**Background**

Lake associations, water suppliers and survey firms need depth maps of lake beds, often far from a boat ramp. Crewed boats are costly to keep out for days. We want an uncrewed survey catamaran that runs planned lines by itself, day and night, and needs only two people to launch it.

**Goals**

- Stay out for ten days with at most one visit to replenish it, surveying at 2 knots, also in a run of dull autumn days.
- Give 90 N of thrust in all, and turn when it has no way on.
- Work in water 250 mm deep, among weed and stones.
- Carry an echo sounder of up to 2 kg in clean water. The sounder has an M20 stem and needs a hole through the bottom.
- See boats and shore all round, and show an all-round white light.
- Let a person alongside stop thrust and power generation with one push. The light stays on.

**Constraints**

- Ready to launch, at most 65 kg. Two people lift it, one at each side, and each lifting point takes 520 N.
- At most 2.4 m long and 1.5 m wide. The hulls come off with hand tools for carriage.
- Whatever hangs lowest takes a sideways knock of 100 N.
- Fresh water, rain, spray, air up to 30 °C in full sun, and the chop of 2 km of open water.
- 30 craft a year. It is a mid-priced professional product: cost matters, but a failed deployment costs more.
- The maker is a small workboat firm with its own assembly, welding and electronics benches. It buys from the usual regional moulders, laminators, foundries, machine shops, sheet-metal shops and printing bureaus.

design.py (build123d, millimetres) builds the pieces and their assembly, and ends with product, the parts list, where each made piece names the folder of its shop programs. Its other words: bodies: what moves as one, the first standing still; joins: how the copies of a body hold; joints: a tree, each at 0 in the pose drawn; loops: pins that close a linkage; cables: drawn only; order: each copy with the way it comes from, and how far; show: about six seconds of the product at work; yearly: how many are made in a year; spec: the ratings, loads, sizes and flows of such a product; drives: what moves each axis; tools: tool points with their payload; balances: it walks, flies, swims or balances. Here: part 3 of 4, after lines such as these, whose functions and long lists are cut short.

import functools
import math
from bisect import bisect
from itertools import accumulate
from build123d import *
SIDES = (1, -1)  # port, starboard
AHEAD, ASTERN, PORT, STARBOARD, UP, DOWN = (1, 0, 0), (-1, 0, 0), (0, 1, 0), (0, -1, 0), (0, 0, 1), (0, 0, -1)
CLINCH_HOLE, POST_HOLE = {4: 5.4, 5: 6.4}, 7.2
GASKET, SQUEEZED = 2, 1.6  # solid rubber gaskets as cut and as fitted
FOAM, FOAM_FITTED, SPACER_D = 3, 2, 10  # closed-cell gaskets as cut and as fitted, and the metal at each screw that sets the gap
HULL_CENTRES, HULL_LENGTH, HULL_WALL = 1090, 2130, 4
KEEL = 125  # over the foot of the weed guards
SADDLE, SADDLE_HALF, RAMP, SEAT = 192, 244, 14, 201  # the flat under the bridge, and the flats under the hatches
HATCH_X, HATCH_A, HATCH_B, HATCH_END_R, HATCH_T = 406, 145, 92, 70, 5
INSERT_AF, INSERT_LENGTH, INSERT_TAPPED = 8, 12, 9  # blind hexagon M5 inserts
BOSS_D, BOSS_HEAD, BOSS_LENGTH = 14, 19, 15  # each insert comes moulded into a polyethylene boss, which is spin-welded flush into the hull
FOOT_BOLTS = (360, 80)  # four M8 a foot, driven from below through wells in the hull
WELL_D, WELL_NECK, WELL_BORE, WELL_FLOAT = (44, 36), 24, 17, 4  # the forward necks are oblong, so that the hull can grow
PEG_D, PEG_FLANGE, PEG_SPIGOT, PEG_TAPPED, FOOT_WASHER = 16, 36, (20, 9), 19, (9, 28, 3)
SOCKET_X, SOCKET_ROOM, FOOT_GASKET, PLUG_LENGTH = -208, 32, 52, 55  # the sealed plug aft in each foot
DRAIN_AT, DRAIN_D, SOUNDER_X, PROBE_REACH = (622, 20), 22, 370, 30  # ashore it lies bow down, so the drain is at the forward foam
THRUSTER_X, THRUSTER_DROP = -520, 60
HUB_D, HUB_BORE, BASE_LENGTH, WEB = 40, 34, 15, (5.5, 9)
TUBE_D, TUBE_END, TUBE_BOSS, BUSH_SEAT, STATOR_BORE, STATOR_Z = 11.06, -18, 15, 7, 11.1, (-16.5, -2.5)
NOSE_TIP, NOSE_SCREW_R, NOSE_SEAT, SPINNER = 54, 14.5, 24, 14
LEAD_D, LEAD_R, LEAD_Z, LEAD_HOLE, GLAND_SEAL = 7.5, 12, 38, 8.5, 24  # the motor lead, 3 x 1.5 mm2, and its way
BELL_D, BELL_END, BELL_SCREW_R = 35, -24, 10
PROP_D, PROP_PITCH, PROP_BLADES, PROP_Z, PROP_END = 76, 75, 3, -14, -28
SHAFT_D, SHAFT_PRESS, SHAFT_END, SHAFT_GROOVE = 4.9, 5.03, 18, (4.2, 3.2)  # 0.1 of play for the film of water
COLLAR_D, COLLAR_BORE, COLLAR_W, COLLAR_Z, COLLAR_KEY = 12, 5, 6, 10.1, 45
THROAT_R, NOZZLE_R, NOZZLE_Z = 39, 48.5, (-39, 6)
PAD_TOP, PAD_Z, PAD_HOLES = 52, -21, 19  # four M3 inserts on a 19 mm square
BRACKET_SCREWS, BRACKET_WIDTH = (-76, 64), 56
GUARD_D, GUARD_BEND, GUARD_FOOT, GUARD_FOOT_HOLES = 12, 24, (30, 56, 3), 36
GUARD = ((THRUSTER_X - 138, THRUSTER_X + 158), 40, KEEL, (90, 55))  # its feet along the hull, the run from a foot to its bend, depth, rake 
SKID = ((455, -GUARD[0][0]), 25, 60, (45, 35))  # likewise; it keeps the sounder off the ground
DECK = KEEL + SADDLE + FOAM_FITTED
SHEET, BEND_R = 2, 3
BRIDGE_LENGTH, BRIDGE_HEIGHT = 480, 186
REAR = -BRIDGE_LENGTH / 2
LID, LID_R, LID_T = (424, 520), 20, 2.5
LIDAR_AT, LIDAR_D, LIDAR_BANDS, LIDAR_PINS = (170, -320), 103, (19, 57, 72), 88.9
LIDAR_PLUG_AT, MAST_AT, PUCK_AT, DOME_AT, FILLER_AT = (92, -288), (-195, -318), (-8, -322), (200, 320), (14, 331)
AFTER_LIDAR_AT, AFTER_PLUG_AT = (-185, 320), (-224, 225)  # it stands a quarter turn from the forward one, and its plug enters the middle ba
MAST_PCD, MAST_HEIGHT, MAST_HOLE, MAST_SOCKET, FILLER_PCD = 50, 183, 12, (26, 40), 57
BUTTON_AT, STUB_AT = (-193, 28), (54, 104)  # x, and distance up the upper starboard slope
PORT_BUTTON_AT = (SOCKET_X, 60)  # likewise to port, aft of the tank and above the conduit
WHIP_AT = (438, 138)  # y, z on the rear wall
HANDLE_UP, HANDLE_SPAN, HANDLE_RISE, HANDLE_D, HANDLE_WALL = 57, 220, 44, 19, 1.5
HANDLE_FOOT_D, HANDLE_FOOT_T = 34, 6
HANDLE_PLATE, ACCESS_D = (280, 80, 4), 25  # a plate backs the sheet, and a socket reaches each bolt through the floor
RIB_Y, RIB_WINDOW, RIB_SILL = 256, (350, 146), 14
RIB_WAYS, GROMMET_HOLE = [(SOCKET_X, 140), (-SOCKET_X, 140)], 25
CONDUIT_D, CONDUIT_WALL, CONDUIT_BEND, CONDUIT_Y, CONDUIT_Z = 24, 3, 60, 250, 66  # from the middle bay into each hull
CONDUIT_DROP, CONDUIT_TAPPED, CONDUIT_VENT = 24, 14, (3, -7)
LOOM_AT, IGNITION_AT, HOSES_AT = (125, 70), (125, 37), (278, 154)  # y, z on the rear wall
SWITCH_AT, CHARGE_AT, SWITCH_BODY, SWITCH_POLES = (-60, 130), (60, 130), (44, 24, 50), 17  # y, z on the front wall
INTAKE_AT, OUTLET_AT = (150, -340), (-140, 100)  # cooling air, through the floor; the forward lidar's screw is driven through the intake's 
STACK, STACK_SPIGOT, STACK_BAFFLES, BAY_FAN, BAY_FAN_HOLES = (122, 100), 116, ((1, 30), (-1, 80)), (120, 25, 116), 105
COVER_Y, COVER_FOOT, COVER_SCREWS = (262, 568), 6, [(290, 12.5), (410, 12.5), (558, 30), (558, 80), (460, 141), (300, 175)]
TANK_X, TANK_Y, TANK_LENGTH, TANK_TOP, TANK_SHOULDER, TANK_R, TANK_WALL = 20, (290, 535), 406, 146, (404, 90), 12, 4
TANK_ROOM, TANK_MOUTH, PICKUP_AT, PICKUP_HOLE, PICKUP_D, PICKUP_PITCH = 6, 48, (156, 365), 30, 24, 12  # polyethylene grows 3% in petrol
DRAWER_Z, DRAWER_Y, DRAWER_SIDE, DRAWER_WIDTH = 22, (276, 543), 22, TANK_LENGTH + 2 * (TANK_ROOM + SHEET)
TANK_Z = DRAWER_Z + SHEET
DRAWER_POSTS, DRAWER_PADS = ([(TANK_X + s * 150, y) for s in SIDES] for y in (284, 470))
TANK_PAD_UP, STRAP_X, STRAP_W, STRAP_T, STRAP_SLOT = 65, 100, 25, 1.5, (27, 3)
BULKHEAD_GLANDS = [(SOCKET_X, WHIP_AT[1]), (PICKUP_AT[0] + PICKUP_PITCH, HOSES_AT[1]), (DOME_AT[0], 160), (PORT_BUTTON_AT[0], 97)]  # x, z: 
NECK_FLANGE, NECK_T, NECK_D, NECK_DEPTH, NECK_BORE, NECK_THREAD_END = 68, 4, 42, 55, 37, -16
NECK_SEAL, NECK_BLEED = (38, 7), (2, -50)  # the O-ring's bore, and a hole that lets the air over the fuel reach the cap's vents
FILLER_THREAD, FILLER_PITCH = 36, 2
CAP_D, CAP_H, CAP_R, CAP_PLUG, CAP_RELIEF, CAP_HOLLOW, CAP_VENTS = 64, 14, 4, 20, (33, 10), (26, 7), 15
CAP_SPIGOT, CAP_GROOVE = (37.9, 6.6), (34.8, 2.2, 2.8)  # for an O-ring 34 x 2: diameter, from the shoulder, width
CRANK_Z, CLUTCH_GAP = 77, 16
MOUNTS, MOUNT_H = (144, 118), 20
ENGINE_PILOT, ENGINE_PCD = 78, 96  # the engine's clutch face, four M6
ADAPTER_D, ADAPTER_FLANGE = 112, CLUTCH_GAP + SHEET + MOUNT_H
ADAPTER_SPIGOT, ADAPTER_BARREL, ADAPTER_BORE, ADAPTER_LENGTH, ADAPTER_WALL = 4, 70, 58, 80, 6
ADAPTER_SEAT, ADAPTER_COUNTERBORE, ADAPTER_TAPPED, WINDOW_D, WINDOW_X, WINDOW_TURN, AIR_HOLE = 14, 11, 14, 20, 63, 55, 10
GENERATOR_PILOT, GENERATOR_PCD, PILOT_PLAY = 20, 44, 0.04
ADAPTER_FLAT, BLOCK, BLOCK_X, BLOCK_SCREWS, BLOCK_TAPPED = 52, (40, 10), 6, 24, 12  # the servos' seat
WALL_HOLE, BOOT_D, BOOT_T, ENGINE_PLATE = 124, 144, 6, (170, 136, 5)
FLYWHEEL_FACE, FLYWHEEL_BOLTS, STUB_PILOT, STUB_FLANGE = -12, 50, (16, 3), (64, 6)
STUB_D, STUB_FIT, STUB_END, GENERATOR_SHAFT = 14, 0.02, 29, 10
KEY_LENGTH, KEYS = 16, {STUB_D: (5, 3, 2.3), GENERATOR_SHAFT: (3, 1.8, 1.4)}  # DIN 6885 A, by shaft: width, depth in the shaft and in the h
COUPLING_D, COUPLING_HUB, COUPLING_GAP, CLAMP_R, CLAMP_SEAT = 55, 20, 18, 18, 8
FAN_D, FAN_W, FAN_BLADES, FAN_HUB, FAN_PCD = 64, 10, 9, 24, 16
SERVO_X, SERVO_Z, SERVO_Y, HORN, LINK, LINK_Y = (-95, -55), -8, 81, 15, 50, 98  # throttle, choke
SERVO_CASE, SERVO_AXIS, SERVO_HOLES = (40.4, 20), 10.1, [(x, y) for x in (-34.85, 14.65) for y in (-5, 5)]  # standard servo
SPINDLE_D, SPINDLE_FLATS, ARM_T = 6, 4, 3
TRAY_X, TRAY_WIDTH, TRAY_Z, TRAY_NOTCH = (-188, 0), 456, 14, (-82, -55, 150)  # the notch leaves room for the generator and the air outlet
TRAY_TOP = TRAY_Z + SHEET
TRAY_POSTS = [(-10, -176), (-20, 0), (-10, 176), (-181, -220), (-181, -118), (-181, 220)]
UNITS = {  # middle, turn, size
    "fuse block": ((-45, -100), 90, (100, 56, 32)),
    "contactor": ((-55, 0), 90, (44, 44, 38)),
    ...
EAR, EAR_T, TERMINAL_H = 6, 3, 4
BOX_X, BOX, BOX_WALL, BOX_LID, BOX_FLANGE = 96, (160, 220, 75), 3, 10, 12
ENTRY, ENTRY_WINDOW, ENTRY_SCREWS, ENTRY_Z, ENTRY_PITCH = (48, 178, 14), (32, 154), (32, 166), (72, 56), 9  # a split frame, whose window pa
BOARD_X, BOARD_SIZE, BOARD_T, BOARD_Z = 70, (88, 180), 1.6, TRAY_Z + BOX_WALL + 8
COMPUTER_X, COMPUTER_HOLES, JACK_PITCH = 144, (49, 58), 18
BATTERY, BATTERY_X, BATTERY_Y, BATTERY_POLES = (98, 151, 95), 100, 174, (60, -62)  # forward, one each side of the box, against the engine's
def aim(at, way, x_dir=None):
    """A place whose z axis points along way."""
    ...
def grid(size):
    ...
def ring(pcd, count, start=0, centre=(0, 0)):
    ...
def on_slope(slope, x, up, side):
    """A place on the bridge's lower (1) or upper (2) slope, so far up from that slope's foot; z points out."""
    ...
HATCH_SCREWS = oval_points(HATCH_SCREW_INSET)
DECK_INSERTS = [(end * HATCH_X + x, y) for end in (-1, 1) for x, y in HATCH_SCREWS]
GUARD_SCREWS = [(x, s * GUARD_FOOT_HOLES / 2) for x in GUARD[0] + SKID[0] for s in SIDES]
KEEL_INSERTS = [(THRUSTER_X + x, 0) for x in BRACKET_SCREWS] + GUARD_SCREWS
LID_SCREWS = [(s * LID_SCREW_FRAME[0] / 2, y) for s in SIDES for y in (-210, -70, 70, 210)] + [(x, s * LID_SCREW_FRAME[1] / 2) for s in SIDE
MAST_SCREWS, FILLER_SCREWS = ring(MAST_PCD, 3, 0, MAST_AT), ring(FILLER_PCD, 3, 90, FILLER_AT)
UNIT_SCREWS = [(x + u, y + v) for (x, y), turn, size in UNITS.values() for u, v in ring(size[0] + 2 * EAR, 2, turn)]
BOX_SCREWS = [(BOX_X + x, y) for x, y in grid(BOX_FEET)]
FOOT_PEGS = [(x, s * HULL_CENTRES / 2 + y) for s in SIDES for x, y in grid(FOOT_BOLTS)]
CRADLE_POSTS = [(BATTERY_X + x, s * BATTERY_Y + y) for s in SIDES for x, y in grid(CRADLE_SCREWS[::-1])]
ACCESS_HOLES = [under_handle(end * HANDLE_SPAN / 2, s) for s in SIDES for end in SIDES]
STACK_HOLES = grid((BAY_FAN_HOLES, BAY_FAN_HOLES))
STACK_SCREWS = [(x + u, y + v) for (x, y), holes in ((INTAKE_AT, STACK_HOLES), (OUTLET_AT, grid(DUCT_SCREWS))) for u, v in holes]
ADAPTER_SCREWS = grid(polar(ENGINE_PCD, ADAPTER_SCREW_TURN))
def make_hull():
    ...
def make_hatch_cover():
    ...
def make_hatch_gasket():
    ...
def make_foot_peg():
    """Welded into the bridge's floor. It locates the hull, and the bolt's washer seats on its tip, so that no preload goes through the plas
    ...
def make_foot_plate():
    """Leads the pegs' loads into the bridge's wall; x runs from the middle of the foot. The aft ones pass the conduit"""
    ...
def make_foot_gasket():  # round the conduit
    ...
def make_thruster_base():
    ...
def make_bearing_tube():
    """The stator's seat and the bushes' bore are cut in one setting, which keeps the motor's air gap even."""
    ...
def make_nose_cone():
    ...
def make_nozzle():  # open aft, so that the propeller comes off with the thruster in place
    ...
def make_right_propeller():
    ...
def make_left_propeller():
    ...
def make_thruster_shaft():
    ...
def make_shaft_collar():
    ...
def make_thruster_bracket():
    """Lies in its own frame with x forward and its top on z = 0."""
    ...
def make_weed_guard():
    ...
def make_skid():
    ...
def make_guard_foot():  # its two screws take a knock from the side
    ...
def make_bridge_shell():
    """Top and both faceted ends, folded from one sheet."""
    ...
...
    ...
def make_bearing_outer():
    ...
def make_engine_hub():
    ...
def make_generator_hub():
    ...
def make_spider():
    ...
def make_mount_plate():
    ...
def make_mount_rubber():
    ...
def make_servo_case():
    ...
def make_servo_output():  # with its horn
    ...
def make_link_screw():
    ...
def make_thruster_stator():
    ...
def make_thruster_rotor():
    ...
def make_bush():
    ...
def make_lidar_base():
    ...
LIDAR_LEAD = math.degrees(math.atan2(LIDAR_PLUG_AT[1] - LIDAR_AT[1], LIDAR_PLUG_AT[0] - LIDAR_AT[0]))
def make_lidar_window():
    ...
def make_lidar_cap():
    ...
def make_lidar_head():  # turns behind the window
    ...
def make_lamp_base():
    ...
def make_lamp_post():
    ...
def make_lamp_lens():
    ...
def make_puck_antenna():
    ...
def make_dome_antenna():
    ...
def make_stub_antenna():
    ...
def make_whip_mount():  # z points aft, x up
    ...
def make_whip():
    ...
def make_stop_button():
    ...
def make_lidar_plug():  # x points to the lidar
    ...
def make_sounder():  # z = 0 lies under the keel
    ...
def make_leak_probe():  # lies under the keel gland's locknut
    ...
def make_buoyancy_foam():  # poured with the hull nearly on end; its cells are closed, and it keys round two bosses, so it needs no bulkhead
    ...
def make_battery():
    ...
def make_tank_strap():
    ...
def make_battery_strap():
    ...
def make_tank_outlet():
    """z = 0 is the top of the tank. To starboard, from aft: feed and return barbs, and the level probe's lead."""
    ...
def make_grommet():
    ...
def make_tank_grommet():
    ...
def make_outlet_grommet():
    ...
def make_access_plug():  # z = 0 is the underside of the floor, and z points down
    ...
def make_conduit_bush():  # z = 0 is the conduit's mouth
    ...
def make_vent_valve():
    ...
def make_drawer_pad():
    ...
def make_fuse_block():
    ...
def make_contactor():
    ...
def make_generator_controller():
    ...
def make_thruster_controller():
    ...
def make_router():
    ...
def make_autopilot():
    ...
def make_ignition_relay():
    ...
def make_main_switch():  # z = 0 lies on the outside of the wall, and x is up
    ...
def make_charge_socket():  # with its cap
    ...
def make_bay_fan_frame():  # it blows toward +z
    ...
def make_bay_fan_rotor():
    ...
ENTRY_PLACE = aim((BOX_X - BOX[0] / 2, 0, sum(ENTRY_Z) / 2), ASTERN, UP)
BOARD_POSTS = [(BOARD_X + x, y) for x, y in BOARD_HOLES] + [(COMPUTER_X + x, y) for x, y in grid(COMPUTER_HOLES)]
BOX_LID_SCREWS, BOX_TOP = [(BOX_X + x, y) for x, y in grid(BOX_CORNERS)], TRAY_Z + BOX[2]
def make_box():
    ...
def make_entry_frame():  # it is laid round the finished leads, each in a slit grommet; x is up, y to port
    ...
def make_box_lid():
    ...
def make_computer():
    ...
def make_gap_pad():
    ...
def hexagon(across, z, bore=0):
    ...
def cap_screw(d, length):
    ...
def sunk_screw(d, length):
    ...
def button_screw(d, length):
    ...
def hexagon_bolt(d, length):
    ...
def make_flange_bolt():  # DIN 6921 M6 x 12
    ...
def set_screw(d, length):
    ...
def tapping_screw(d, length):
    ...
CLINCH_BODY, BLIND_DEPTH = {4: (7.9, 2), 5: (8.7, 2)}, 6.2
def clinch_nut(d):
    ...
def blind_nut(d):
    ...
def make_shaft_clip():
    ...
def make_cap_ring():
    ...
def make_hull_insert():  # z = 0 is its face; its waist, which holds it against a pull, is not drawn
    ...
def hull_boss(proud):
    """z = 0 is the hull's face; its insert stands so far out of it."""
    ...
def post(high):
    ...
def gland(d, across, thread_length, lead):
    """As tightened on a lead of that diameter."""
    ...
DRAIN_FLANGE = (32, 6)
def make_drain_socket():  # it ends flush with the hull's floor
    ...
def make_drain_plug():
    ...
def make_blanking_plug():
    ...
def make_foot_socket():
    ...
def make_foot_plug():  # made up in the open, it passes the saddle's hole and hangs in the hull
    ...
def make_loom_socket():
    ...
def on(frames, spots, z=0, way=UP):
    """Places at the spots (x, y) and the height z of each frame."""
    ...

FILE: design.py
MIDDLE = [(0, 0)]
HULLS = [Pos(0, s * HULL_CENTRES / 2, KEEL) for s in SIDES]
HATCHES = on(HULLS, [(-HATCH_X, 0), (HATCH_X, 0)], SEAT)
PODS = [hull * Pos(THRUSTER_X, 0, 0) for hull in HULLS]
THRUSTERS = [pod * aim((0, 0, -THRUSTER_DROP), AHEAD, UP) for pod in PODS]
PADS = [t * Plane((PAD_TOP, 0, PAD_Z), UP, AHEAD).location for t in THRUSTERS]
COLLARS = [t * Location((0, 0, COLLAR_Z), (0, 0, COLLAR_KEY)) for t in THRUSTERS]
BRIDGE = Pos(0, 0, DECK)
TOP, UNDER_TOP = BRIDGE * Pos(0, 0, BRIDGE_HEIGHT), BRIDGE * Pos(0, 0, BRIDGE_HEIGHT - SHEET)
BULKHEAD, RIB = (BRIDGE * aim((0, y, 0), STARBOARD, AHEAD) for y in (RIB_Y + SHEET, -RIB_Y))
FRONT, REAR_WALL = BRIDGE * aim((-REAR, 0, 0), AHEAD, PORT), BRIDGE * aim((REAR, 0, 0), AHEAD, PORT)
CONDUITS = [BRIDGE * Location((SOCKET_X, s * HULL_CENTRES / 2, 0), (0, 0, -90 * s)) for s in SIDES]
CRADLES = [BRIDGE * Location((BATTERY_X, s * BATTERY_Y, TRAY_Z), (0, 0, 90)) for s in SIDES]
GRIPS = [BRIDGE * on_slope(1, 0, HANDLE_UP, s) for s in SIDES]
GRIP_ENDS = [(s * HANDLE_SPAN / 2, 0) for s in SIDES]
BUTTON, STUB = (BRIDGE * on_slope(2, *at, -1) for at in (BUTTON_AT, STUB_AT))
PORT_BUTTON = BRIDGE * on_slope(2, *PORT_BUTTON_AT, 1)
WHIP, LOOM, IGNITION = (BRIDGE * aim((REAR, *at), ASTERN, UP) for at in (WHIP_AT, LOOM_AT, IGNITION_AT))
SWITCH, CHARGE = (BRIDGE * aim((-REAR, *at), AHEAD, UP) for at in (SWITCH_AT, CHARGE_AT))
LIDAR, LIDAR_PLUG = TOP * Pos(*LIDAR_AT), TOP * Location((*LIDAR_PLUG_AT, 0), (0, 0, LIDAR_LEAD + 180))
AFTER_LIDAR, AFTER_PLUG = TOP * Location((*AFTER_LIDAR_AT, 0), (0, 0, 90)), TOP * Location((*AFTER_PLUG_AT, 0), (0, 0, LIDAR_LEAD + 270))
NECK = TOP * Pos(*FILLER_AT, SQUEEZED)
CAP = NECK * Location((0, 0, NECK_T), (0, 0, -35))
ENGINE = BRIDGE * Pos(REAR - CLUTCH_GAP, 0, CRANK_Z)
CRANK = ENGINE * ALONG_CRANK
GENERATOR = CRANK * Pos(0, 0, ADAPTER_LENGTH)
HUBS = [CRANK * Pos(0, 0, STUB_END), CRANK * Location((0, 0, STUB_END + COUPLING_GAP), (0, 180, 0))]
CLAMPS = [hub * aim((-CLAMP_R, CLAMP_SEAT, -COUPLING_HUB / 2), (0, 1, 0)) for hub in HUBS]
MOUNT_SPOTS = grid(MOUNTS[::-1])
SERVOS = [ENGINE * aim((x, SERVO_Y, SERVO_Z), PORT, UP) for x in SERVO_X]
LEVERS = [servo * Pos(LINK, 0, 0) for servo in SERVOS]
SERVO_MIDDLE = SERVOS[0] * Pos(0, SERVO_PITCH / 2, 0)
DRAWER, PICKUP = BRIDGE * Pos(TANK_X, 0, 0), BRIDGE * Pos(*PICKUP_AT, TANK_TOP)
INTAKE, OUTLET = on([BRIDGE], [INTAKE_AT, OUTLET_AT], SHEET)
BAY_FAN_PLACE = INTAKE * Pos(0, 0, STACK[1])
BAY_GLANDS = on([BULKHEAD], BULKHEAD_GLANDS, SHEET)
KEEL_GLANDS = on(PODS, [(LEAD_Z, 0)], -SQUEEZED, DOWN)
SOCKETS = on(CONDUITS, MIDDLE, -CONDUIT_DROP, DOWN)
DRAINS = on(HULLS, [DRAIN_AT], 0, DOWN)


def behind(frames, sheet=SHEET):
    """Places on the far face of the sheet that these frames stand on."""
    return on(frames, MIDDLE, -sheet, DOWN)


def unit_place(name):
    return BRIDGE * Pos(*UNITS[name][0], TRAY_TOP)


PLACES = {
    "Hull": HULLS,
    "Buoyancy foam": [hull * Rot(0, 0, turn) for hull in HULLS for turn in (0, 180)],
    "Deck boss": on(HULLS, DECK_INSERTS, SEAT),
    "Keel boss": on(HULLS, KEEL_INSERTS, 0, DOWN),
    "Deck insert": on(HULLS, DECK_INSERTS, SEAT + FOAM_FITTED),
    "Keel insert": on(HULLS, KEEL_INSERTS, 0, DOWN),
    "Hatch gasket": HATCHES,
    "Hatch cover": on(HATCHES, MIDDLE, FOAM_FITTED),
    "Hatch screw": on(HATCHES, HATCH_SCREWS, FOAM_FITTED + HATCH_T),
    "Foot gasket": on(HULLS, [(SOCKET_X, 0)], SADDLE),
    "Foot peg": on([BRIDGE], FOOT_PEGS),
    "Foot plate": [BRIDGE * Location((0, s * HULL_CENTRES / 2, SHEET), (0, 0, turn)) for s in SIDES for turn in (180, 0)],
    "Foot washer": on(HULLS, grid(FOOT_BOLTS), SADDLE - WELL_NECK, DOWN),
    "Foot bolt": on(HULLS, grid(FOOT_BOLTS), SADDLE - WELL_NECK - FOOT_WASHER[2], DOWN),
    "Conduit": CONDUITS,
    "Conduit bush": [conduit * aim((CONDUIT_RUN, 0, CONDUIT_Z), AHEAD) for conduit in CONDUITS],
    "Foot socket": SOCKETS,
    "Foot plug": on(SOCKETS, MIDDLE, 3),
    "Keel gland": KEEL_GLANDS,
    "Keel gland seal": on(PODS, [(LEAD_Z, 0)], 0, DOWN),
    "Leak probe": [pod * Location((LEAD_Z, 0, HULL_WALL), (0, 0, 90)) for pod in PODS],
    "Keel gland nut": on(PODS, [(LEAD_Z, 0)], HULL_WALL + 1.5),
    "Drain socket": DRAINS,
    "Drain plug": on(DRAINS, MIDDLE, DRAIN_FLANGE[1]),
    "Blanking plug": on(HULLS[:1], [(SOUNDER_X, 0)], 0, DOWN),
    "Echo sounder": on(HULLS[1:], [(SOUNDER_X, 0)]),
    "Sounder nut": on(HULLS, [(SOUNDER_X, 0)], HULL_WALL),
    "Thruster base": THRUSTERS, "Bearing tube": THRUSTERS, "Thruster stator": THRUSTERS, "Thruster rotor": THRUSTERS, "Thruster shaft": THRUSTERS, "Nose cone": THRUSTERS, "Nozzle": THRUSTERS,
    "Front bush": on(THRUSTERS, MIDDLE, WEB[1]),
    "Rear bush": on(THRUSTERS, MIDDLE, TUBE_END, DOWN),
    "Shaft clip": on(THRUSTERS, MIDDLE, BELL_END, DOWN),
    "Shaft collar": COLLARS,
    "Collar screw": [c * aim((SHAFT_GROOVE[0] / 2 + 4, 0, COLLAR_W / 2), AHEAD) for c in COLLARS],
    "Left propeller": THRUSTERS[:1], "Right propeller": THRUSTERS[1:],
    "Propeller screw": on(THRUSTERS, ring(2 * BELL_SCREW_R, 2, 90), PROP_END, DOWN),
    "Nose screw": on(THRUSTERS, ring(2 * NOSE_SCREW_R, 2, 90), NOSE_SEAT),
    "Arm screw": [t * aim((x, y, 0), (x, y, 0)) for t in THRUSTERS for x, y in ring(2 * (NOZZLE_R - 2), 4)],
    "Pad insert": on(PADS, grid((PAD_HOLES, PAD_HOLES))),
    "Pad screw": on(PADS, grid((PAD_HOLES, PAD_HOLES)), THRUSTER_DROP - PAD_TOP),
    "Thruster bracket": PODS,
    "Bracket screw": on(PODS, [(x, 0) for x in BRACKET_SCREWS], PAD_TOP - THRUSTER_DROP, DOWN),
    "Weed guard": HULLS, "Skid": HULLS,
    "Guard foot": on(HULLS, [(x, 0) for x in GUARD[0] + SKID[0]], -GUARD_FOOT[2]),
    "Guard screw": on(HULLS, GUARD_SCREWS, -GUARD_FOOT[2], DOWN),
    "Bridge pan": [BRIDGE], "Bridge shell": [BRIDGE], "Rib": [RIB], "Bulkhead": [BULKHEAD],
    "Lid nut": on([UNDER_TOP], LID_SCREWS, 0, DOWN),
    "Top nut": on([UNDER_TOP], MAST_SCREWS + FILLER_SCREWS, 0, DOWN),
    "Cover nut": on([FRONT], COVER_SCREWS, -SHEET, DOWN),
    "Tray post": on([BRIDGE], TRAY_POSTS + CRADLE_POSTS + BOX_SCREWS),
    "Drawer post": on([BRIDGE], DRAWER_POSTS),
    "Rib grommet": on([RIB], RIB_WAYS, SHEET / 2),
    "Hose grommet": on([REAR_WALL], [HOSES_AT], SHEET / 2, DOWN),
    "Bulkhead gland": BAY_GLANDS,
    "Bulkhead gland nut": behind(BAY_GLANDS),
    "Access plug": on([BRIDGE], ACCESS_HOLES[2:], 0, DOWN),  # to port the holes stay open, as drains
    "Air stack": [INTAKE], "Generator duct": [OUTLET],
    "Stack screw": on([BRIDGE], STACK_SCREWS, 0, DOWN),
    "Bay fan frame": [BAY_FAN_PLACE], "Bay fan rotor": [BAY_FAN_PLACE],
    "Bay fan screw": on([BAY_FAN_PLACE], STACK_HOLES, BAY_FAN[1]),
    "Lid gasket": [TOP],
    "Lid spacer": on([TOP], LID_SCREWS),
    "Lid": on([TOP], MIDDLE, FOAM_FITTED),
    "Lid screw": on([TOP], LID_SCREWS, FOAM_FITTED + LID_T),
    "Handle": on(GRIPS, MIDDLE, HANDLE_FOOT_T),
    "Handle foot": on(GRIPS, GRIP_ENDS),
    "Handle plate": behind(GRIPS),
    "Handle bolt": on(GRIPS, GRIP_ENDS, -SHEET - HANDLE_PLATE[2], DOWN),
    **{f"Lidar {part}": [LIDAR, AFTER_LIDAR] for part in ("base", "window", "cap", "head")},
    "Lidar screw": behind([LIDAR, AFTER_LIDAR]),
    "Lidar plug": [LIDAR_PLUG, AFTER_PLUG],
    **{name: on([TOP], [MAST_AT]) for name in ("Lamp base", "Lamp post", "Lamp lens")},
    "Lamp screw": on([TOP], MAST_SCREWS, 4),
    "Puck antenna": on([TOP], [PUCK_AT]), "Dome antenna": on([TOP], [DOME_AT]), "Stub antenna": [STUB], "Whip mount": [WHIP], "Whip": [WHIP],
    "Stub nut": behind([STUB]),
    "Stop button": [BUTTON, PORT_BUTTON], "Loom socket": [LOOM], "Ignition gland": [IGNITION], "Main switch": [SWITCH], "Charge socket": [CHARGE],
    "Panel nut": behind([*on([TOP], [LIDAR_PLUG_AT, AFTER_PLUG_AT, PUCK_AT, DOME_AT]), WHIP, IGNITION]),
    "Large panel nut": behind([BUTTON, LOOM, CHARGE, PORT_BUTTON]),
    "Switch nut": [SWITCH],
    "Drawer": [DRAWER], "Fuel tank": [BRIDGE], "Tank outlet": [PICKUP],
    "Drawer pad": on([BRIDGE], DRAWER_PADS, SHEET) + behind([BRIDGE * on_slope(2, x, TANK_PAD_UP, 1) for x, _ in DRAWER_PADS]),  # two under the drawer, and two over the tank, with room for it to swell
    "Drawer nut": on([BRIDGE], DRAWER_POSTS, TANK_Z),
    "Drawer screw": on([BRIDGE], DRAWER_POSTS, 0, DOWN),
    "Tank strap": on([DRAWER], [(s * STRAP_X, 0) for s in SIDES]),
    "Tank grommet": on([BRIDGE], [FILLER_AT], TANK_TOP - TANK_WALL / 2),
    "Outlet grommet": on([PICKUP], MIDDLE, -TANK_WALL / 2),
    "Bay cover": [FRONT],
    "Cover screw": on([FRONT], COVER_SCREWS, SHEET),
    "Battery cradle": CRADLES, "Battery strap": CRADLES,
    "Battery": on(CRADLES, MIDDLE, SHEET),
    "Cradle screw": on([BRIDGE], CRADLE_POSTS, TRAY_TOP),
    "Neck gasket": on([TOP], [FILLER_AT]),
    "Filler neck": [NECK],
    "Filler screw": on([TOP], FILLER_SCREWS, SQUEEZED + NECK_T),
    "Cap ring": on([CAP], MIDDLE, -CAP_GROOVE[1] - CAP_GROOVE[2] / 2),
    "Filler cap": [CAP],
    "Vent valve": on([CAP], ring(CAP_VENTS, 2), CAP_H),
    **{f"Engine {part}": [ENGINE] for part in ("crankcase", "cover", "muffler", "air cleaner", "starter", "tank", "tank cap")},
    "Engine spindle": LEVERS,
    "Carburettor arm": on(LEVERS, MIDDLE, LINK_Y - SERVO_Y - ARM_T),
    "Spindle screw": on(LEVERS, MIDDLE, LINK_Y - SERVO_Y),
    "Engine flywheel": [CRANK], "Stub shaft": [CRANK], "Adapter": [CRANK],
    "Stub screw": on([CRANK], ring(FLYWHEEL_BOLTS, 2, 90), FLYWHEEL_FACE + STUB_FLANGE[1]),
    "Engine hub": HUBS[:1], "Spider": HUBS[:1], "Generator hub": HUBS[1:],
    "Engine hub screw": CLAMPS[:1], "Generator hub screw": CLAMPS[1:],
    "Engine key": [HUBS[0] * key_seat(STUB_D, 0).location], "Generator key": [HUBS[1] * key_seat(GENERATOR_SHAFT, 0).location],
    "Fan": on([GENERATOR], MIDDLE, GENERATOR_LENGTH),
    "Fan screw": on([GENERATOR], ring(FAN_PCD, 3), GENERATOR_LENGTH + FAN_W),

    "Generator stator": [GENERATOR], "Generator rotor": [GENERATOR],
    **{f"Generator bearing {part}": [GENERATOR * Pos(0, 0, z) for z in GENERATOR_BEARINGS] for part in ("inner", "outer")},
    "Generator screw": on([GENERATOR], ring(GENERATOR_PCD, 4, 45), -ADAPTER_WALL, DOWN),
    "Engine screw": on([CRANK], ring(ENGINE_PCD, 4, 45), ADAPTER_SEAT),
    "Adapter boot": on([CRANK], MIDDLE, CLUTCH_GAP + SHEET),
    "Mount rubber": on([CRANK], MOUNT_SPOTS, CLUTCH_GAP + SHEET),
    "Mount plate": on([CRANK], MOUNT_SPOTS, CLUTCH_GAP + SHEET) + on([CRANK], MOUNT_SPOTS, ADAPTER_FLANGE, DOWN),
    "Sealing washer": on([CRANK], MOUNT_SPOTS, CLUTCH_GAP, DOWN),
    "Mount washer": on([CRANK], MOUNT_SPOTS, ADAPTER_FLANGE + ENGINE_PLATE[2]),
    "Mount bolt": on([CRANK], MOUNT_SPOTS, CLUTCH_GAP - 2.5, DOWN),
    "Engine plate": on([CRANK], MIDDLE, ADAPTER_FLANGE),
    "Mount screw": on([CRANK], MOUNT_SPOTS, ADAPTER_FLANGE + ENGINE_PLATE[2] + 1.6),
    "Adapter screw": on([CRANK], ADAPTER_SCREWS, ADAPTER_FLANGE + ENGINE_PLATE[2]),
    "Servo plate": [SERVO_MIDDLE],
    "Servo block": [CRANK * aim((0, -ADAPTER_FLAT, BLOCK_X), (0, -1, 0), AHEAD)],
    "Servo plate screw": on([SERVO_MIDDLE], SERVO_PLATE_SCREWS),
    "Servo case": SERVOS, "Servo output": SERVOS,
    "Servo screw": on(SERVOS, SERVO_HOLES, 2.5),
    "Servo link": on(SERVOS, [(0, HORN)], LINK_Y - SERVO_Y + 0.25),
    "Link screw": on(SERVOS + LEVERS, [(0, HORN)], LINK_Y - SERVO_Y),
    "Tray": on([BRIDGE], MIDDLE, TRAY_Z), "Electronics box": [BRIDGE], "Box lid": [BRIDGE],
    "Tray nut": on([BRIDGE], UNIT_SCREWS, TRAY_Z, DOWN),
    "Tray screw": on([BRIDGE], TRAY_POSTS, TRAY_TOP),
    "Unit screw": on([BRIDGE], UNIT_SCREWS, TRAY_TOP + EAR_T),
    **{name.capitalize(): [unit_place(name)] for name in ("fuse block", "contactor", "generator controller", "router", "autopilot", "ignition relay")},
    "Thruster controller": [unit_place("port controller"), unit_place("starboard controller")],
    "Box screw": on([BRIDGE], BOX_SCREWS, TRAY_Z + BOX_WALL),
    "Entry frame": [BRIDGE * ENTRY_PLACE],
    "Entry screw": on([BRIDGE * ENTRY_PLACE], grid(ENTRY_SCREWS), ENTRY[2]),
    "Control board": on([BRIDGE], [(BOARD_X, 0)], BOARD_Z),
    "Gap pad": on([BRIDGE], [(COMPUTER_X, 0)], TRAY_Z + BOX_WALL),
    "Navigation computer": on([BRIDGE], [(COMPUTER_X, 0)], BOARD_Z),
    "Board screw": on([BRIDGE], BOARD_POSTS, BOARD_Z + BOARD_T),
    "Box lid screw": on([BRIDGE], BOX_LID_SCREWS, BOX_TOP + BOX_LID - 4),
}


def placed(name, piece):
    return [place * piece for place in PLACES[name]]


if __name__ == "__main__":
    assembly = Compound(children=[
        *placed("Hull", make_hull()),  # Hull
        *placed("Buoyancy foam", make_buoyancy_foam()),  # Buoyancy foam
        *placed("Deck boss", hull_boss(FOAM_FITTED)),  # Deck boss
        *placed("Keel boss", hull_boss(0)),  # Keel boss
        *placed("Deck insert", make_hull_insert()),  # Deck insert
        *placed("Keel insert", make_hull_insert()),  # Keel insert
        *placed("Hatch gasket", make_hatch_gasket()),  # Hatch gasket
        *placed("Hatch cover", make_hatch_cover()),  # Hatch cover
        *placed("Hatch screw", sunk_screw(5, 12)),  # Hatch screw
        *placed("Foot peg", make_foot_peg()),  # Foot peg
        *placed("Foot plate", make_foot_plate()),  # Foot plate
        *placed("Foot gasket", make_foot_gasket()),  # Foot gasket
        *placed("Foot washer", flat_ring(*FOOT_WASHER)),  # Foot washer
        *placed("Foot bolt", hexagon_bolt(8, 20)),  # Foot bolt
        *placed("Conduit", make_conduit()),  # Conduit
        *placed("Conduit bush", make_conduit_bush()),  # Conduit bush
        *placed("Foot socket", make_foot_socket()),  # Foot socket
        *placed("Foot plug", make_foot_plug()),  # Foot plug
        *placed("Keel gland", gland(16, 19, 15, LEAD_D)),  # Keel gland
        *placed("Keel gland seal", flat_ring(16, GLAND_SEAL, GASKET)),  # Keel gland seal
        *placed("Keel gland nut", hexagon(22, (0, 5), 16)),  # Keel gland nut
        *placed("Drain socket", make_drain_socket()),  # Drain socket
        *placed("Drain plug", make_drain_plug()),  # Drain plug
        *placed("Leak probe", make_leak_probe()),  # Leak probe
        *placed("Blanking plug", make_blanking_plug()),  # Blanking plug
        *placed("Echo sounder", make_sounder()),  # Echo sounder
        *placed("Sounder nut", hexagon(26, (0, 5), 20)),  # Sounder nut
        *placed("Thruster base", make_thruster_base()),  # Thruster base
        *placed("Bearing tube", make_bearing_tube()),  # Bearing tube
        *placed("Thruster stator", make_thruster_stator()),  # Thruster stator
        *placed("Thruster rotor", make_thruster_rotor()),  # Thruster rotor
        *placed("Thruster shaft", make_thruster_shaft()),  # Thruster shaft
        *placed("Nose cone", make_nose_cone()),  # Nose cone
        *placed("Nozzle", make_nozzle()),  # Nozzle
        *placed("Front bush", make_bush()),  # Front bush
        *placed("Rear bush", make_bush()),  # Rear bush
        *placed("Shaft clip", make_shaft_clip()),  # Shaft clip
        *placed("Shaft collar", make_shaft_collar()),  # Shaft collar
        *placed("Collar screw", set_screw(3, 4)),  # Collar screw
        *placed("Left propeller", make_left_propeller()),  # Left propeller
        *placed("Right propeller", make_right_propeller()),  # Right propeller
        *placed("Propeller screw", button_screw(3, 8)),  # Propeller screw
        *placed("Nose screw", tapping_screw(2.9, 16)),  # Nose screw
        *placed("Arm screw", tapping_screw(2.9, 9.5)),  # Arm screw
        *placed("Pad insert", turned((1.5, 0), (2, 0), (2, -6), (1.5, -6))),  # Pad insert
        *placed("Pad screw", sunk_screw(3, 12)),  # Pad screw
        *placed("Thruster bracket", make_thruster_bracket()),  # Thruster bracket
        *placed("Bracket screw", sunk_screw(5, 16)),  # Bracket screw
        *placed("Weed guard", make_weed_guard()),  # Weed guard
        *placed("Skid", make_skid()),  # Skid
        *placed("Guard foot", make_guard_foot()),  # Guard foot
        *placed("Guard screw", button_screw(5, 10)),  # Guard screw
        *placed("Bridge pan", make_bridge_pan()),  # Bridge pan
        *placed("Bridge shell", make_bridge_shell()),  # Bridge shell
        *placed("Rib", make_rib()),  # Rib
        *placed("Bulkhead", make_bulkhead()),  # Bulkhead
        *placed("Lid nut", blind_nut(5)),  # Lid nut
        *placed("Top nut", blind_nut(4)),  # Top nut
        *placed("Cover nut", clinch_nut(4)),  # Cover nut
        *placed("Tray post", post(TRAY_Z)),  # Tray post
        *placed("Drawer post", flat_ring(4.2, POST_HOLE, DRAWER_Z)),  # Drawer post
        *placed("Rib grommet", make_grommet()),  # Rib grommet
        *placed("Hose grommet", make_grommet()),  # Hose grommet
        *placed("Bulkhead gland", gland(16, 19, 8, 5)),  # Bulkhead gland
        *placed("Bulkhead gland nut", hexagon(22, (0, 5), 16)),  # Bulkhead gland nut
        *placed("Access plug", make_access_plug()),  # Access plug
        *placed("Air stack", make_air_stack()),  # Air stack
        *placed("Generator duct", make_generator_duct()),  # Generator duct
        *placed("Stack screw", tapping_screw(4.2, 13)),  # Stack screw
        *placed("Bay fan frame", make_bay_fan_frame()),  # Bay fan frame
        *placed("Bay fan rotor", make_bay_fan_rotor()),  # Bay fan rotor
        *placed("Bay fan screw", tapping_screw(4.2, 38)),  # Bay fan screw
        *placed("Lid gasket", make_lid_gasket()),  # Lid gasket
        *placed("Lid spacer", flat_ring(5.4, SPACER_D, FOAM_FITTED)),  # Lid spacer
        *placed("Lid", make_lid()),  # Lid
        *placed("Lid screw", button_screw(5, 10)),  # Lid screw
        *placed("Handle", make_handle()),  # Handle
        *placed("Handle foot", make_handle_foot()),  # Handle foot
        *placed("Handle plate", make_handle_plate()),  # Handle plate
        *placed("Handle bolt", make_flange_bolt()),  # Handle bolt
        *placed("Lidar base", make_lidar_base()),  # Lidar base
        *placed("Lidar window", make_lidar_window()),  # Lidar window
        *placed("Lidar cap", make_lidar_cap()),  # Lidar cap
        *placed("Lidar head", make_lidar_head()),  # Lidar head
        *placed("Lidar screw", cap_screw(6.35, 9.5)),  # Lidar screw
        *placed("Lidar plug", make_lidar_plug()),  # Lidar plug
        *placed("Lamp base", make_lamp_base()),  # Lamp base
        *placed("Lamp post", make_lamp_post()),  # Lamp post
        *placed("Lamp lens", make_lamp_lens()),  # Lamp lens
        *placed("Lamp screw", button_screw(4, 10)),  # Lamp screw
        *placed("Puck antenna", make_puck_antenna()),  # Puck antenna
        *placed("Dome antenna", make_dome_antenna()),  # Dome antenna
        *placed("Stub antenna", make_stub_antenna()),  # Stub antenna
        *placed("Whip mount", make_whip_mount()),  # Whip mount
        *placed("Whip", make_whip()),  # Whip
        *placed("Stub nut", hexagon(13, (0, 4), 8)),  # Stub nut
        *placed("Stop button", make_stop_button()),  # Stop button
        *placed("Loom socket", make_loom_socket()),  # Loom socket
        *placed("Ignition gland", gland(12, 15, 8, 5)),  # Ignition gland
        *placed("Main switch", make_main_switch()),  # Main switch
        *placed("Charge socket", make_charge_socket()),  # Charge socket
        *placed("Panel nut", hexagon(17, (0, 4), 12)),  # Panel nut
        *placed("Switch nut", hexagon(17, (0, 4), 12)),  # Switch nut
        *placed("Large panel nut", hexagon(26, (0, 5), 20)),  # Large panel nut
        *placed("Drawer", make_drawer()),  # Drawer
        *placed("Fuel tank", make_fuel_tank()),  # Fuel tank
        *placed("Drawer pad", make_drawer_pad()),  # Drawer pad
        *placed("Drawer nut", clinch_nut(4)),  # Drawer nut
        *placed("Drawer screw", cap_screw(4, 30)),  # Drawer screw
        *placed("Tank strap", make_tank_strap()),  # Tank strap
        *placed("Tank grommet", make_tank_grommet()),  # Tank grommet
        *placed("Outlet grommet", make_outlet_grommet()),  # Outlet grommet
        *placed("Tank outlet", make_tank_outlet()),  # Tank outlet
        *placed("Bay cover", make_bay_cover()),  # Bay cover
        *placed("Cover screw", button_screw(4, 8)),  # Cover screw
        *placed("Battery cradle", make_battery_cradle()),  # Battery cradle
        *placed("Battery strap", make_battery_strap()),  # Battery strap
        *placed("Battery", make_battery()),  # Battery
        *placed("Cradle screw", cap_screw(4, 10)),  # Cradle screw
        *placed("Neck gasket", make_neck_gasket()),  # Neck gasket
        *placed("Filler neck", make_filler_neck()),  # Filler neck
        *placed("Filler screw", sunk_screw(4, 12)),  # Filler screw
        *placed("Cap ring", make_cap_ring()),  # Cap ring
        *placed("Filler cap", make_filler_cap()),  # Filler cap
        *placed("Vent valve", make_vent_valve()),  # Vent valve
        *placed("Engine crankcase", make_engine_crankcase()),  # Engine crankcase
        *placed("Engine cover", make_engine_cover()),  # Engine cover
        *placed("Engine muffler", make_engine_muffler()),  # Engine muffler
        *placed("Engine air cleaner", make_engine_air_cleaner()),  # Engine air cleaner
        *placed("Engine starter", make_engine_starter()),  # Engine starter
        *placed("Engine tank", make_engine_tank()),  # Engine tank
        *placed("Engine tank cap", make_engine_tank_cap()),  # Engine tank cap
        *placed("Engine spindle", make_engine_spindle()),  # Engine spindle
        *placed("Carburettor arm", make_carburettor_arm()),  # Carburettor arm
        *placed("Spindle screw", button_screw(3, 6)),  # Spindle screw
        *placed("Engine flywheel", make_engine_flywheel()),  # Engine flywheel
        *placed("Stub shaft", make_stub_shaft()),  # Stub shaft
        *placed("Adapter", make_adapter()),  # Adapter
        *placed("Stub screw", cap_screw(6, 16)),  # Stub screw
        *placed("Engine hub", make_engine_hub()),  # Engine hub
        *placed("Spider", make_spider()),  # Spider
        *placed("Generator hub", make_generator_hub()),  # Generator hub
        *placed("Engine hub screw", cap_screw(6, 20)),  # Engine hub screw
        *placed("Generator hub screw", cap_screw(6, 20)),  # Generator hub screw
        *placed("Engine key", key(STUB_D)),  # Engine key
        *placed("Generator key", key(GENERATOR_SHAFT)),  # Generator key
        *placed("Fan", make_fan()),  # Fan
        *placed("Fan screw", cap_screw(3, 16)),  # Fan screw
        *placed("Generator stator", make_generator_stator()),  # Generator stator
        *placed("Generator rotor", make_generator_rotor()),  # Generator rotor
        *placed("Generator bearing inner", make_bearing_inner()),  # Generator bearing inner
        *placed("Generator bearing outer", make_bearing_outer()),  # Generator bearing outer
        *placed("Generator screw", cap_screw(4, 12)),  # Generator screw
        *placed("Engine screw", cap_screw(6, 25)),  # Engine screw
        *placed("Adapter boot", make_adapter_boot()),  # Adapter boot
        *placed("Mount rubber", make_mount_rubber()),  # Mount rubber
        *placed("Mount plate", make_mount_plate()),  # Mount plate
        *placed("Sealing washer", flat_ring(6.4, 14, 2.5)),  # Sealing washer
        *placed("Mount washer", flat_ring(6.4, 12, 1.6)),  # Mount washer
        *placed("Mount bolt", hexagon_bolt(6, 10)),  # Mount bolt
        *placed("Engine plate", make_engine_plate()),  # Engine plate
        *placed("Mount screw", cap_screw(6, 12)),  # Mount screw
        *placed("Adapter screw", cap_screw(6, 16)),  # Adapter screw
        *placed("Servo plate", make_servo_plate()),  # Servo plate
        *placed("Servo block", make_servo_block()),  # Servo block
        *placed("Servo plate screw", cap_screw(5, 40)),  # Servo plate screw
        *placed("Servo case", make_servo_case()),  # Servo case
        *placed("Servo output", make_servo_output()),  # Servo output
        *placed("Servo screw", button_screw(4, 10)),  # Servo screw
        *placed("Servo link", make_servo_link()),  # Servo link
        *placed("Link screw", make_link_screw()),  # Link screw
        *placed("Tray", make_tray()),  # Tray
        *placed("Electronics box", make_box()),  # Electronics box
        *placed("Box lid", make_box_lid()),  # Box lid
        *placed("Tray nut", clinch_nut(4)),  # Tray nut
        *placed("Tray screw", cap_screw(4, 10)),  # Tray screw
        *placed("Unit screw", cap_screw(4, 8)),  # Unit screw
        *placed("Fuse block", make_fuse_block()),  # Fuse block
        *placed("Contactor", make_contactor()),  # Contactor
        *placed("Generator controller", make_generator_controller()),  # Generator controller
        *placed("Router", make_router()),  # Router
        *placed("Autopilot", make_autopilot()),  # Autopilot
        *placed("Ignition relay", make_ignition_relay()),  # Ignition relay
        *placed("Thruster controller", make_thruster_controller()),  # Thruster controller
        *placed("Box screw", cap_screw(4, 10)),  # Box screw
        *placed("Entry frame", make_entry_frame()),  # Entry frame
        *placed("Entry screw", cap_screw(4, 20)),  # Entry screw
        *placed("Control board", make_control_board()),  # Control board
        *placed("Gap pad", make_gap_pad()),  # Gap pad
        *placed("Navigation computer", make_computer()),  # Navigation computer
        *placed("Board screw", cap_screw(3, 6)),  # Board screw
        *placed("Box lid screw", cap_screw(4, 12)),  # Box lid screw
    ])


# ---------------------------------------------------------------- pieces

def made(folder, material, finish, **more):
    return {"folder": folder, "material": material, "finish": finish, **more}


def bought(what, material, finish, grams, *threads, **more):
    return {"bought": what, "material": material, "finish": finish, "grams": grams, **({"threads": list(threads)} if threads else {}), **more}


def stainless(standard):
    return {"bought": standard, "material": "stainless steel", "finish": "stainless steel"}


def thread(male, d, pitch, start, end):
    """start, end: points, or heights on the z axis."""
    return {"male": male, "d": d, "pitch": pitch, "from": list(start) if isinstance(start, tuple) else [0, 0, start], "to": list(end) if isinstance(end, tuple) else [0, 0, end]}


ORANGE, SILVER, BLACK = "#ff7a0a paint", "aluminium", "black plastic"
PETROL_ENGINE = "four-stroke petrol engine 35.8 cm3, 1.0 kW at 7000 rpm, limited to 10,000 rpm, diaphragm carburettor, without clutch"
OUTRUNNER = "brushless outrunner motor 6374, 330 KV, 1500 W, keyed shaft 10, Hall sensors, as starter and generator"
THRUSTER_MOTOR = "flooded brushless outrunner motor 2814, 160 KV, 24 V 250 W, coated windings"
SERVO = "hobby servo standard 55 g, waterproof, metal gears, 1 N m, aluminium horn"
LIDAR_UNIT = "lidar with its scan motor, 16 beams, 360 degrees, 12 V 8 W, IP67"
LAMP = "all-round white LED lamp 12 V 2 W on a post with a stem M16"
WHIP_UNIT = "UHF telemetry antenna on an elbow mount"
MOUNT = "rubber buffer mount 20 x 20 M6, two tapped holes"
BAY_FAN_UNIT = "axial fan 120 x 120 x 25 with its brushless motor and outlet guard, 12 V 6.5 W, 3400 rpm, 190 m3/h free, 105 Pa static, IP55"
HULL_BOSSES = {where: f"spin-weld boss {BOSS_D} x {BOSS_LENGTH}, polyethylene, round a blind stainless hexagon insert M5, {end}" for where, end in (("Deck", f"{FOAM_FITTED} mm proud"), ("Keel", "flush"))}
LOCKNUT_12 = bought("locknut M12 x 1.5, nylon", "PA6", BLACK, 1, thread(False, 12, 1.5, 0, 4))
LOCKNUT_16 = bought("locknut M16 x 1.5, nylon", "PA6", BLACK, 1.3, thread(False, 16, 1.5, 0, 5))
LOCKNUT_20 = bought("locknut M20 x 1.5, nylon", "PA6", BLACK, 2, thread(False, 20, 1.5, 0, 5))
BLIND_NUT = {d: bought(f"blind self-clinching nut M{d}, closed end, stainless", "stainless steel", "stainless steel", d - 2.2, thread(False, d, pitch, -0.9, BLIND_DEPTH)) for d, pitch in ((4, 0.7), (5, 0.8))}
BUSH = bought("flanged plain bush 5 x 7 x 5, flange 11, underwater grade: takes up under 0.1% of water, bore 5 when pressed in", "PPS with PTFE", "dark grey plastic", 0.3)
GROMMET = bought("edge grommet 25 x 19 for 2 mm sheet, NBR", "rubber NBR", "black rubber", 3)
PIECES = {  # the foam gaskets are closed-cell EPDM
    "Hull": made("hull", "HDPE", "white plastic"),
    "Hatch cover": made("hatch_cover", "ASA", "#b4b6c2 plastic"),
    "Hatch gasket": made("hatch_gasket", "foam", "grey foam"),
    "Foot peg": made("foot_peg", "aluminium 6061-T6", ORANGE),
    "Foot plate": made("foot_plate", "aluminium 5052-H32", ORANGE),
    "Conduit": made("conduit", "aluminium 6061-T4", ORANGE),
    "Foot gasket": made("foot_gasket", "foam", "grey foam"),
    "Thruster base": made("thruster_base", "PA12", BLACK),
    "Bearing tube": made("bearing_tube", "stainless steel 316", "stainless steel"),
    "Nose cone": made("nose_cone", "PA12", BLACK),
    "Nozzle": made("nozzle", "PA12", BLACK),
    "Left propeller": made("left_propeller", "PA12", "dark grey plastic"),
    "Right propeller": made("right_propeller", "PA12", "dark grey plastic"),
    "Thruster shaft": made("thruster_shaft", "stainless steel 316", "stainless steel"),
    "Shaft collar": made("shaft_collar", "stainless steel 316", "stainless steel"),
    "Thruster bracket": made("thruster_bracket", "PA12", BLACK),
    "Weed guard": made("weed_guard", "stainless steel 316", "stainless steel"),
    "Skid": made("skid", "stainless steel 316", "stainless steel"),
    "Guard foot": made("guard_foot", "stainless steel 316", "stainless steel"),
    "Bridge pan": made("bridge_pan", "aluminium 5052-H32", ORANGE),
    "Bridge shell": made("bridge_shell", "aluminium 5052-H32", ORANGE),
    "Rib": made("rib", "aluminium 5052-H32", ORANGE),
    "Bulkhead": made("bulkhead", "aluminium 5052-H32", ORANGE),
    "Air stack": made("air_stack", "PA12", BLACK),
    "Generator duct": made("generator_duct", "PA12", BLACK),
    "Lid": made("lid", "aluminium 5052-H32", "white paint"),
    "Lid gasket": made("lid_gasket", "foam", "grey foam"),
    "Handle": made("handle", "stainless steel 316", "chrome"),
    "Handle foot": made("handle_foot", "stainless steel 316", "chrome"),
    "Handle plate": made("handle_plate", "aluminium 5052-H32", ORANGE),
    "Bay cover": made("bay_cover", "aluminium 5052-H32", ORANGE),
    "Battery cradle": made("battery_cradle", "aluminium 5052-H32", SILVER),
    "Neck gasket": made("neck_gasket", "rubber NBR", "black rubber"),
    "Drawer": made("drawer", "aluminium 5052-H32", SILVER),
    "Fuel tank": made("fuel_tank", "HDPE", "red plastic"),
    "Filler neck": made("filler_neck", "aluminium 6061-T6", SILVER, threads=[thread(False, FILLER_THREAD, FILLER_PITCH, NECK_T - NECK_SEAL[1], NECK_THREAD_END)]),
    "Filler cap": made("filler_cap", "aluminium 6061-T6", SILVER, threads=[thread(True, FILLER_THREAD, FILLER_PITCH, -CAP_RELIEF[1], -CAP_PLUG)]),
    "Tray": made("tray", "aluminium 5052-H32", SILVER),
    "Control board": made("control_board", "FR4", "green"),
    "Adapter": made("adapter", "aluminium 6061-T6", SILVER),
    "Stub shaft": made("stub_shaft", "stainless steel 303", "stainless steel"),
    "Engine plate": made("engine_plate", "aluminium 5052-H32", SILVER),
    "Adapter boot": made("adapter_boot", "foam", "black foam"),
    "Fan": made("fan", "PA12", "white plastic"),
    "Servo plate": made("servo_plate", "aluminium 5052-H32", SILVER),
    "Servo block": made("servo_block", "aluminium 6061-T6", SILVER),
    "Carburettor arm": made("carburettor_arm", "stainless steel 316", "stainless steel"),
    "Servo link": made("servo_link", "acetal (POM)", BLACK),

    "Engine crankcase": bought(PETROL_ENGINE, "aluminium", SILVER, 1750, *[thread(False, 6, 1, (0, y, z), (-14, y, z)) for y, z in ring(ENGINE_PCD, 4, 45)]),
    "Engine flywheel": bought(PETROL_ENGINE, "steel", "steel", 650, *[thread(False, 6, 1, (x, y, FLYWHEEL_FACE), (x, y, FLYWHEEL_FACE - 14)) for x, y in ring(FLYWHEEL_BOLTS, 2, 90)]),
    "Engine cover": bought(PETROL_ENGINE, "PA6-GF30", "#d81e3c plastic", 190),
    "Engine muffler": bought(PETROL_ENGINE, "steel", "blackened steel", 320),
    "Engine air cleaner": bought(PETROL_ENGINE, "PP", BLACK, 110),
    "Engine starter": bought(PETROL_ENGINE, "PA6-GF30", BLACK, 240),
    "Engine tank": bought(PETROL_ENGINE, "HDPE", "#ece8dc plastic", 170),
    "Engine tank cap": bought(PETROL_ENGINE, "PA6", BLACK, 20),
    "Engine spindle": bought(PETROL_ENGINE, "brass", "brass", 5, thread(False, 3, 0.5, LINK_Y - SERVO_Y - 0.2, LINK_Y - SERVO_Y - 8)),
    "Generator stator": bought(OUTRUNNER, "copper", "copper", 480, *[thread(False, 4, 0.7, (x, y, 0), (x, y, 8)) for x, y in ring(GENERATOR_PCD, 4, 45)]),
    "Generator rotor": bought(OUTRUNNER, "steel", "blackened steel", 350, *[thread(False, 3, 0.5, (x, y, GENERATOR_LENGTH), (x, y, GENERATOR_LENGTH - 8)) for x, y in ring(FAN_PCD, 3)]),
    "Generator bearing inner": bought(OUTRUNNER, "steel", "steel", 4),
    "Generator bearing outer": bought(OUTRUNNER, "steel", "steel", 8),
    **{name: bought(f"jaw coupling clamp hub D55, short, bore {bore} with keyway", "aluminium", SILVER, 140, thread(False, 6, 1, (-CLAMP_R, -0.75, -COUPLING_HUB / 2), (-CLAMP_R, -19, -COUPLING_HUB / 2)))
       for name, bore in (("Engine hub", STUB_D), ("Generator hub", GENERATOR_SHAFT))},
    **{name: bought(f"parallel key DIN 6885 A {KEYS[d][0]} x {KEYS[d][0]} x {KEY_LENGTH}", "stainless steel", "stainless steel", grams) for name, d, grams in (("Engine key", STUB_D, 2.9), ("Generator key", GENERATOR_SHAFT, 1.1))},
    "Spider": bought("jaw coupling spider D55, polyurethane 92 Shore A, 35 N m steady, 70 N m peak", "TPU", "yellow plastic", 25),
    "Mount rubber": bought(MOUNT, "rubber, 55 shore a", "black rubber", 5.6, flexible=True),
    "Mount plate": bought(MOUNT, "zinc steel", "zinc steel", 5.8, thread(False, 6, 1, 0, 6)),
    "Servo case": bought(SERVO, "pa6, glass-filled", BLACK, 54),
    "Servo output": bought(SERVO, "aluminium", "blue paint", 4, thread(False, 3, 0.5, (0, HORN, LINK_Y - SERVO_Y), (0, HORN, LINK_Y - SERVO_Y - 4))),
    "Link screw": bought("shoulder screw 4 x 2.5, M3, stainless", "stainless steel", "stainless steel", 1, thread(True, 3, 0.5, 0, -3.5)),
    "Thruster stator": bought(THRUSTER_MOTOR + ", stator", "copper", "copper", 55),
    "Thruster rotor": bought(THRUSTER_MOTOR + ", magnet bell", "stainless steel", "stainless steel", 65, *[thread(False, 3, 0.5, (x, y, BELL_END), (x, y, -20)) for x, y in ring(2 * BELL_SCREW_R, 2, 90)]),
    "Front bush": BUSH, "Rear bush": BUSH,
    "Lidar base": bought(LIDAR_UNIT, "aluminium", "#d4d6d8 paint", 330, thread(False, 6.35, 1.27, 0, 9)),
    "Lidar window": bought(LIDAR_UNIT, "PC", "#0e3448 plastic", 40),
    "Lidar cap": bought(LIDAR_UNIT, "aluminium", "#d4d6d8 paint", 110),
    "Lidar head": bought(LIDAR_UNIT, "aluminium", "dark grey paint", 350),
    "Lidar screw": bought("socket cap screw 1/4-20 UNC x 3/8, stainless", "stainless steel", "stainless steel", 5, thread(True, 6.35, 1.27, 0, -9.5)),
    "Lidar plug": bought("elbow panel connector M12, 8 poles, IP67", "PA6", "white plastic", 15, thread(True, 12, 1.5, 0, -10)),
    "Lamp base": bought("deck base for a lamp post, M16, with clamp", "PA6", BLACK, 60, thread(False, 16, 1.5, *MAST_SOCKET[::-1])),

    "Lamp post": bought(LAMP, "PA6", BLACK, 70, thread(True, 16, 1.5, MAST_SOCKET[1], MAST_SOCKET[0] + 1)), "Lamp lens": bought(LAMP, "PC", "#f4f2e8 plastic", 40),
    "Puck antenna": bought("combination antenna for LTE and satellites, screw mount M12, IP67", "ASA", "#2c2a32 plastic", 190, thread(True, 12, 1.5, 0, -10)),
    "Dome antenna": bought("dual-band satellite antenna, screw mount M12, IP67", "ASA", "#f0dcd8 plastic", 60, thread(True, 12, 1.5, 0, -10)),
    "Stub antenna": bought("Wi-Fi stub antenna, screw mount M8, IP67", "ASA", "white plastic", 12, thread(True, 8, 1.25, 0, -9)),
    "Whip mount": bought(WHIP_UNIT, "stainless steel", "chrome", 90, thread(True, 12, 1.5, 0, -10)), "Whip": bought(WHIP_UNIT, "TPE", BLACK, 5),
    "Stop button": bought("latching stop switch 20 mm, 1 NC, 24 V 5 A, flush with rubber boot, IP67, ignition-protected", "PA6", BLACK, 25, thread(True, 20, 1.5, 0, -14)),
    "Echo sounder": bought("through-hull echo sounder 200 kHz, 12 V 2 W, 3.3 V serial output, stem M20", "PA6", BLACK, 320, thread(True, 20, 1.5, 0, 14)),
    "Leak probe": bought("leak probe with ring tab", "PA6", "yellow plastic", 6),
    "Buoyancy foam": bought("two-part polyurethane resin, poured, rises to closed-cell foam of 40 kg/m3", "foamed polyurethane resin", "#e8d890 foam", 210),
    "Battery": bought("lithium iron phosphate battery 12.8 V 20 Ah, 151 x 98 x 95, with protection board 50 A and thermistor", "ABS", "#24406a plastic", 2500),
    "Tank strap": bought("webbing strap 25 mm with cam buckle, 0.8 m", "fabric", "black fabric", 45),
    "Battery strap": bought("webbing strap 25 mm with cam buckle, 0.6 m", "fabric", "black fabric", 40),
    "Tank outlet": bought("top-mounted fuel pick-up with strainer, anti-siphon valve, return, and a sealed ignition-protected level probe; barbs for 3 mm hose", "acetal (POM)", "white plastic", 55),
    "Outlet grommet": bought("fuel tank grommet for a 30 mm hole, 4 mm wall, NBR", "rubber NBR", "black rubber", 5),
    "Tank grommet": bought("fuel tank grommet for a 48 mm hole, 4 mm wall, NBR", "rubber NBR", "black rubber", 9),
    "Vent valve": bought("tank vent valve M5", "stainless steel", "stainless steel", 5, thread(True, 5, 0.8, 0, -6)),
    "Drawer pad": bought("self-adhesive rubber foot 22 x 20, NBR", "rubber NBR", "black rubber", 8),
    "Fuse block": bought("sealed fuse block 32 V with negative bus; fuses: generator 40 A, thrusters 2 x 15 A, board 5 A", "PBT-GF30", BLACK, 200),
    "Main switch": bought("panel circuit breaker 40 A 32 V DC as main switch, with auxiliary contact and sealed toggle, bushing M12", "PBT-GF30", BLACK, 75, thread(True, 12, 1.5, -SHEET, 8)),
    "Charge socket": bought("panel socket M20 with cap and 15 A fuse, for a charger of 28.4 V 10 A, IP67", "PA6", BLACK, 30, thread(True, 20, 1.5, 0, -16)),
    "Ignition relay": bought("sealed relay 250 V 16 A, 1 NC with RC snubber, coil 12 V 0.5 W, with two through terminals for the port stop button", "PBT-GF30", BLACK, 45),
    "Bay fan frame": bought(BAY_FAN_UNIT, "PBT-GF30", BLACK, 135), "Bay fan rotor": bought(BAY_FAN_UNIT, "PBT-GF30", BLACK, 65),
    "Contactor": bought("sealed DC contactor 60 A, coil 12 V 3 W", "PBT-GF30", "grey plastic", 160),
    "Generator controller": bought("four-quadrant brushless controller 24 V (50 V at most), 60 A, 100 A peak, potted, Hall and enable inputs", "aluminium", "#30343a paint", 280),
    "Thruster controller": bought("reversible sensorless brushless controller 24 V, potted, limited to 14 A", "aluminium", "blue paint", 75),
    "Router": bought("router with LTE, Wi-Fi and UHF modems, three network ports and a 12 V outlet of 1 A, 12 V 6 W, IP65", "aluminium", "dark grey paint", 230),
    "Autopilot": bought("autopilot with inertial unit and two-antenna satellite receiver, 5 V 2 W, 3.3 V signals, IP65", "aluminium", "#b03020 paint", 90),
    "Gap pad": bought("soft thermal gap pad 35 x 35 x 9, 3 W/mK, insulating, self-adhesive on one face", "silicone", "grey rubber", 32),
    "Navigation computer": bought("single-board computer with heat sink, 5 V 8 W", "FR4", "green plastic", 70),
    "Electronics box": bought("die-cast box 220 x 160 x 85 with flanges, IP66, cut out for an entry frame", "aluminium", "light grey paint", 1200,
                              *[thread(False, 4, 0.7, *[tuple((ENTRY_PLACE * Pos(x, y, z)).position) for z in (0, -2 * BOX_WALL)]) for x, y in grid(ENTRY_SCREWS)],
                              *[thread(False, 4, 0.7, (x, y, BOX_TOP), (x, y, BOX_TOP - 12)) for x, y in BOX_LID_SCREWS],
                              *[thread(False, 3, 0.5, (x, y, BOARD_Z), (x, y, BOARD_Z - 7)) for x, y in BOARD_POSTS]),
    "Box lid": bought("lid with gasket for die-cast box 220 x 160", "aluminium", "light grey paint", 300),
    "Entry frame": bought("split entry frame with gasket and 16 slit grommets, IP66", "PA6-GF30", BLACK, 130),
    "Foot socket": bought("panel socket M20, 3 x 16 A and 6 signal poles, IP68", "PA6", BLACK, 25, thread(True, 20, 1.5, 0, -12), thread(True, 18, 1.5, 3, 13)),
    "Foot plug": bought("keyed plug with coupling ring M18 and screw terminals, 3 x 16 A and 6 signal poles, IP68", "PA6", BLACK, 35, thread(False, 18, 1.5, 0, 11)),
    "Loom socket": bought("panel connector M20, 4 poles, IP68", "PA6", BLACK, 25, thread(True, 20, 1.5, 0, -14)),
    **{f"{where} boss": bought(what, "HDPE", "white plastic", 1.8) for where, what in HULL_BOSSES.items()},
    **{f"{where} insert": bought(what, "stainless steel", "stainless steel", 3.8, thread(False, 5, 0.8, 0, -INSERT_TAPPED)) for where, what in HULL_BOSSES.items()},
    "Drain socket": bought("spin-weld drain boss, tapped M16 x 1.5, polyethylene", "HDPE", "white plastic", 3.5, thread(False, 16, 1.5, DRAIN_FLANGE[1], -HULL_WALL)),
    "Drain plug": bought("screw plug M16 x 1.5 with sealing lip, nylon", "PA6", "white plastic", 3.5, thread(True, 16, 1.5, 0, -10)),
    "Blanking plug": bought("screw plug M20 x 1.5 with sealing lip, nylon", "PA6", "white plastic", 7, thread(True, 20, 1.5, 0, -14)),
    "Tray post": bought(f"blind self-clinching standoff M4 x {TRAY_Z}, stainless", "stainless steel", "stainless steel", 3.5, thread(False, 4, 0.7, TRAY_Z, 3)),
    "Drawer post": bought(f"self-clinching spacer 4.2 x {DRAWER_Z}, plain bore, stainless", "stainless steel", "stainless steel", 4.7),
    "Lid spacer": bought(f"spacer ring 5.4 x {SPACER_D} x {FOAM_FITTED}, stainless", "stainless steel", "stainless steel", 0.9),
    "Foot washer": bought("washer ISO 7094 8, 9 x 28 x 3, stainless", "stainless steel", "stainless steel", 13),
    "Handle bolt": bought("hex flange bolt DIN 6921 M6 x 12, stainless", "stainless steel", "stainless steel", 7.3, thread(True, 6, 1, 0, -12)),
    "Conduit bush": bought("push-in end bush for a conduit of 18 mm bore, EPDM", "rubber EPDM", "black rubber", 1.2),
    "Access plug": bought("blind grommet for a 25 mm hole in 2 mm sheet, EPDM", "rubber EPDM", "black rubber", 2.5),
    "Sealing washer": bought("stainless washer 6.4 x 14 with a bonded EPDM face, 2.5 thick as fitted", "stainless steel", "stainless steel", 1.6),
    "Cap ring": {"bought": "ORING 34x2", "material": "rubber FKM", "finish": "black rubber"},
    "Keel gland": bought("sealing gland M16 with 15 mm of thread, for leads of 4.5 to 10 mm, nylon, IP68", "PA6", BLACK, 8, thread(True, 16, 1.5, 0, -15)),
    "Keel gland seal": bought("flat sealing washer 16 x 24 x 2, EPDM", "rubber EPDM", "black rubber", 0.6),
    "Bulkhead gland": bought("sealing gland M16 with its sealing ring, for leads of 4.5 to 10 mm, nylon and NBR, IP68", "PA6", BLACK, 7, thread(True, 16, 1.5, 0, -8)),
    "Ignition gland": bought("sealing gland M12 with its sealing ring, for leads of 3 to 6.5 mm, nylon, IP68", "PA6", BLACK, 5, thread(True, 12, 1.5, 0, -8)),
    "Lid nut": BLIND_NUT[5], "Top nut": BLIND_NUT[4], "Rib grommet": GROMMET, "Hose grommet": GROMMET,
    "Panel nut": LOCKNUT_12, "Switch nut": LOCKNUT_12, "Keel gland nut": LOCKNUT_16, "Bulkhead gland nut": LOCKNUT_16, "Sounder nut": LOCKNUT_20, "Large panel nut": LOCKNUT_20,
    "Pad insert": {"bought": "INSERT M3x6"},
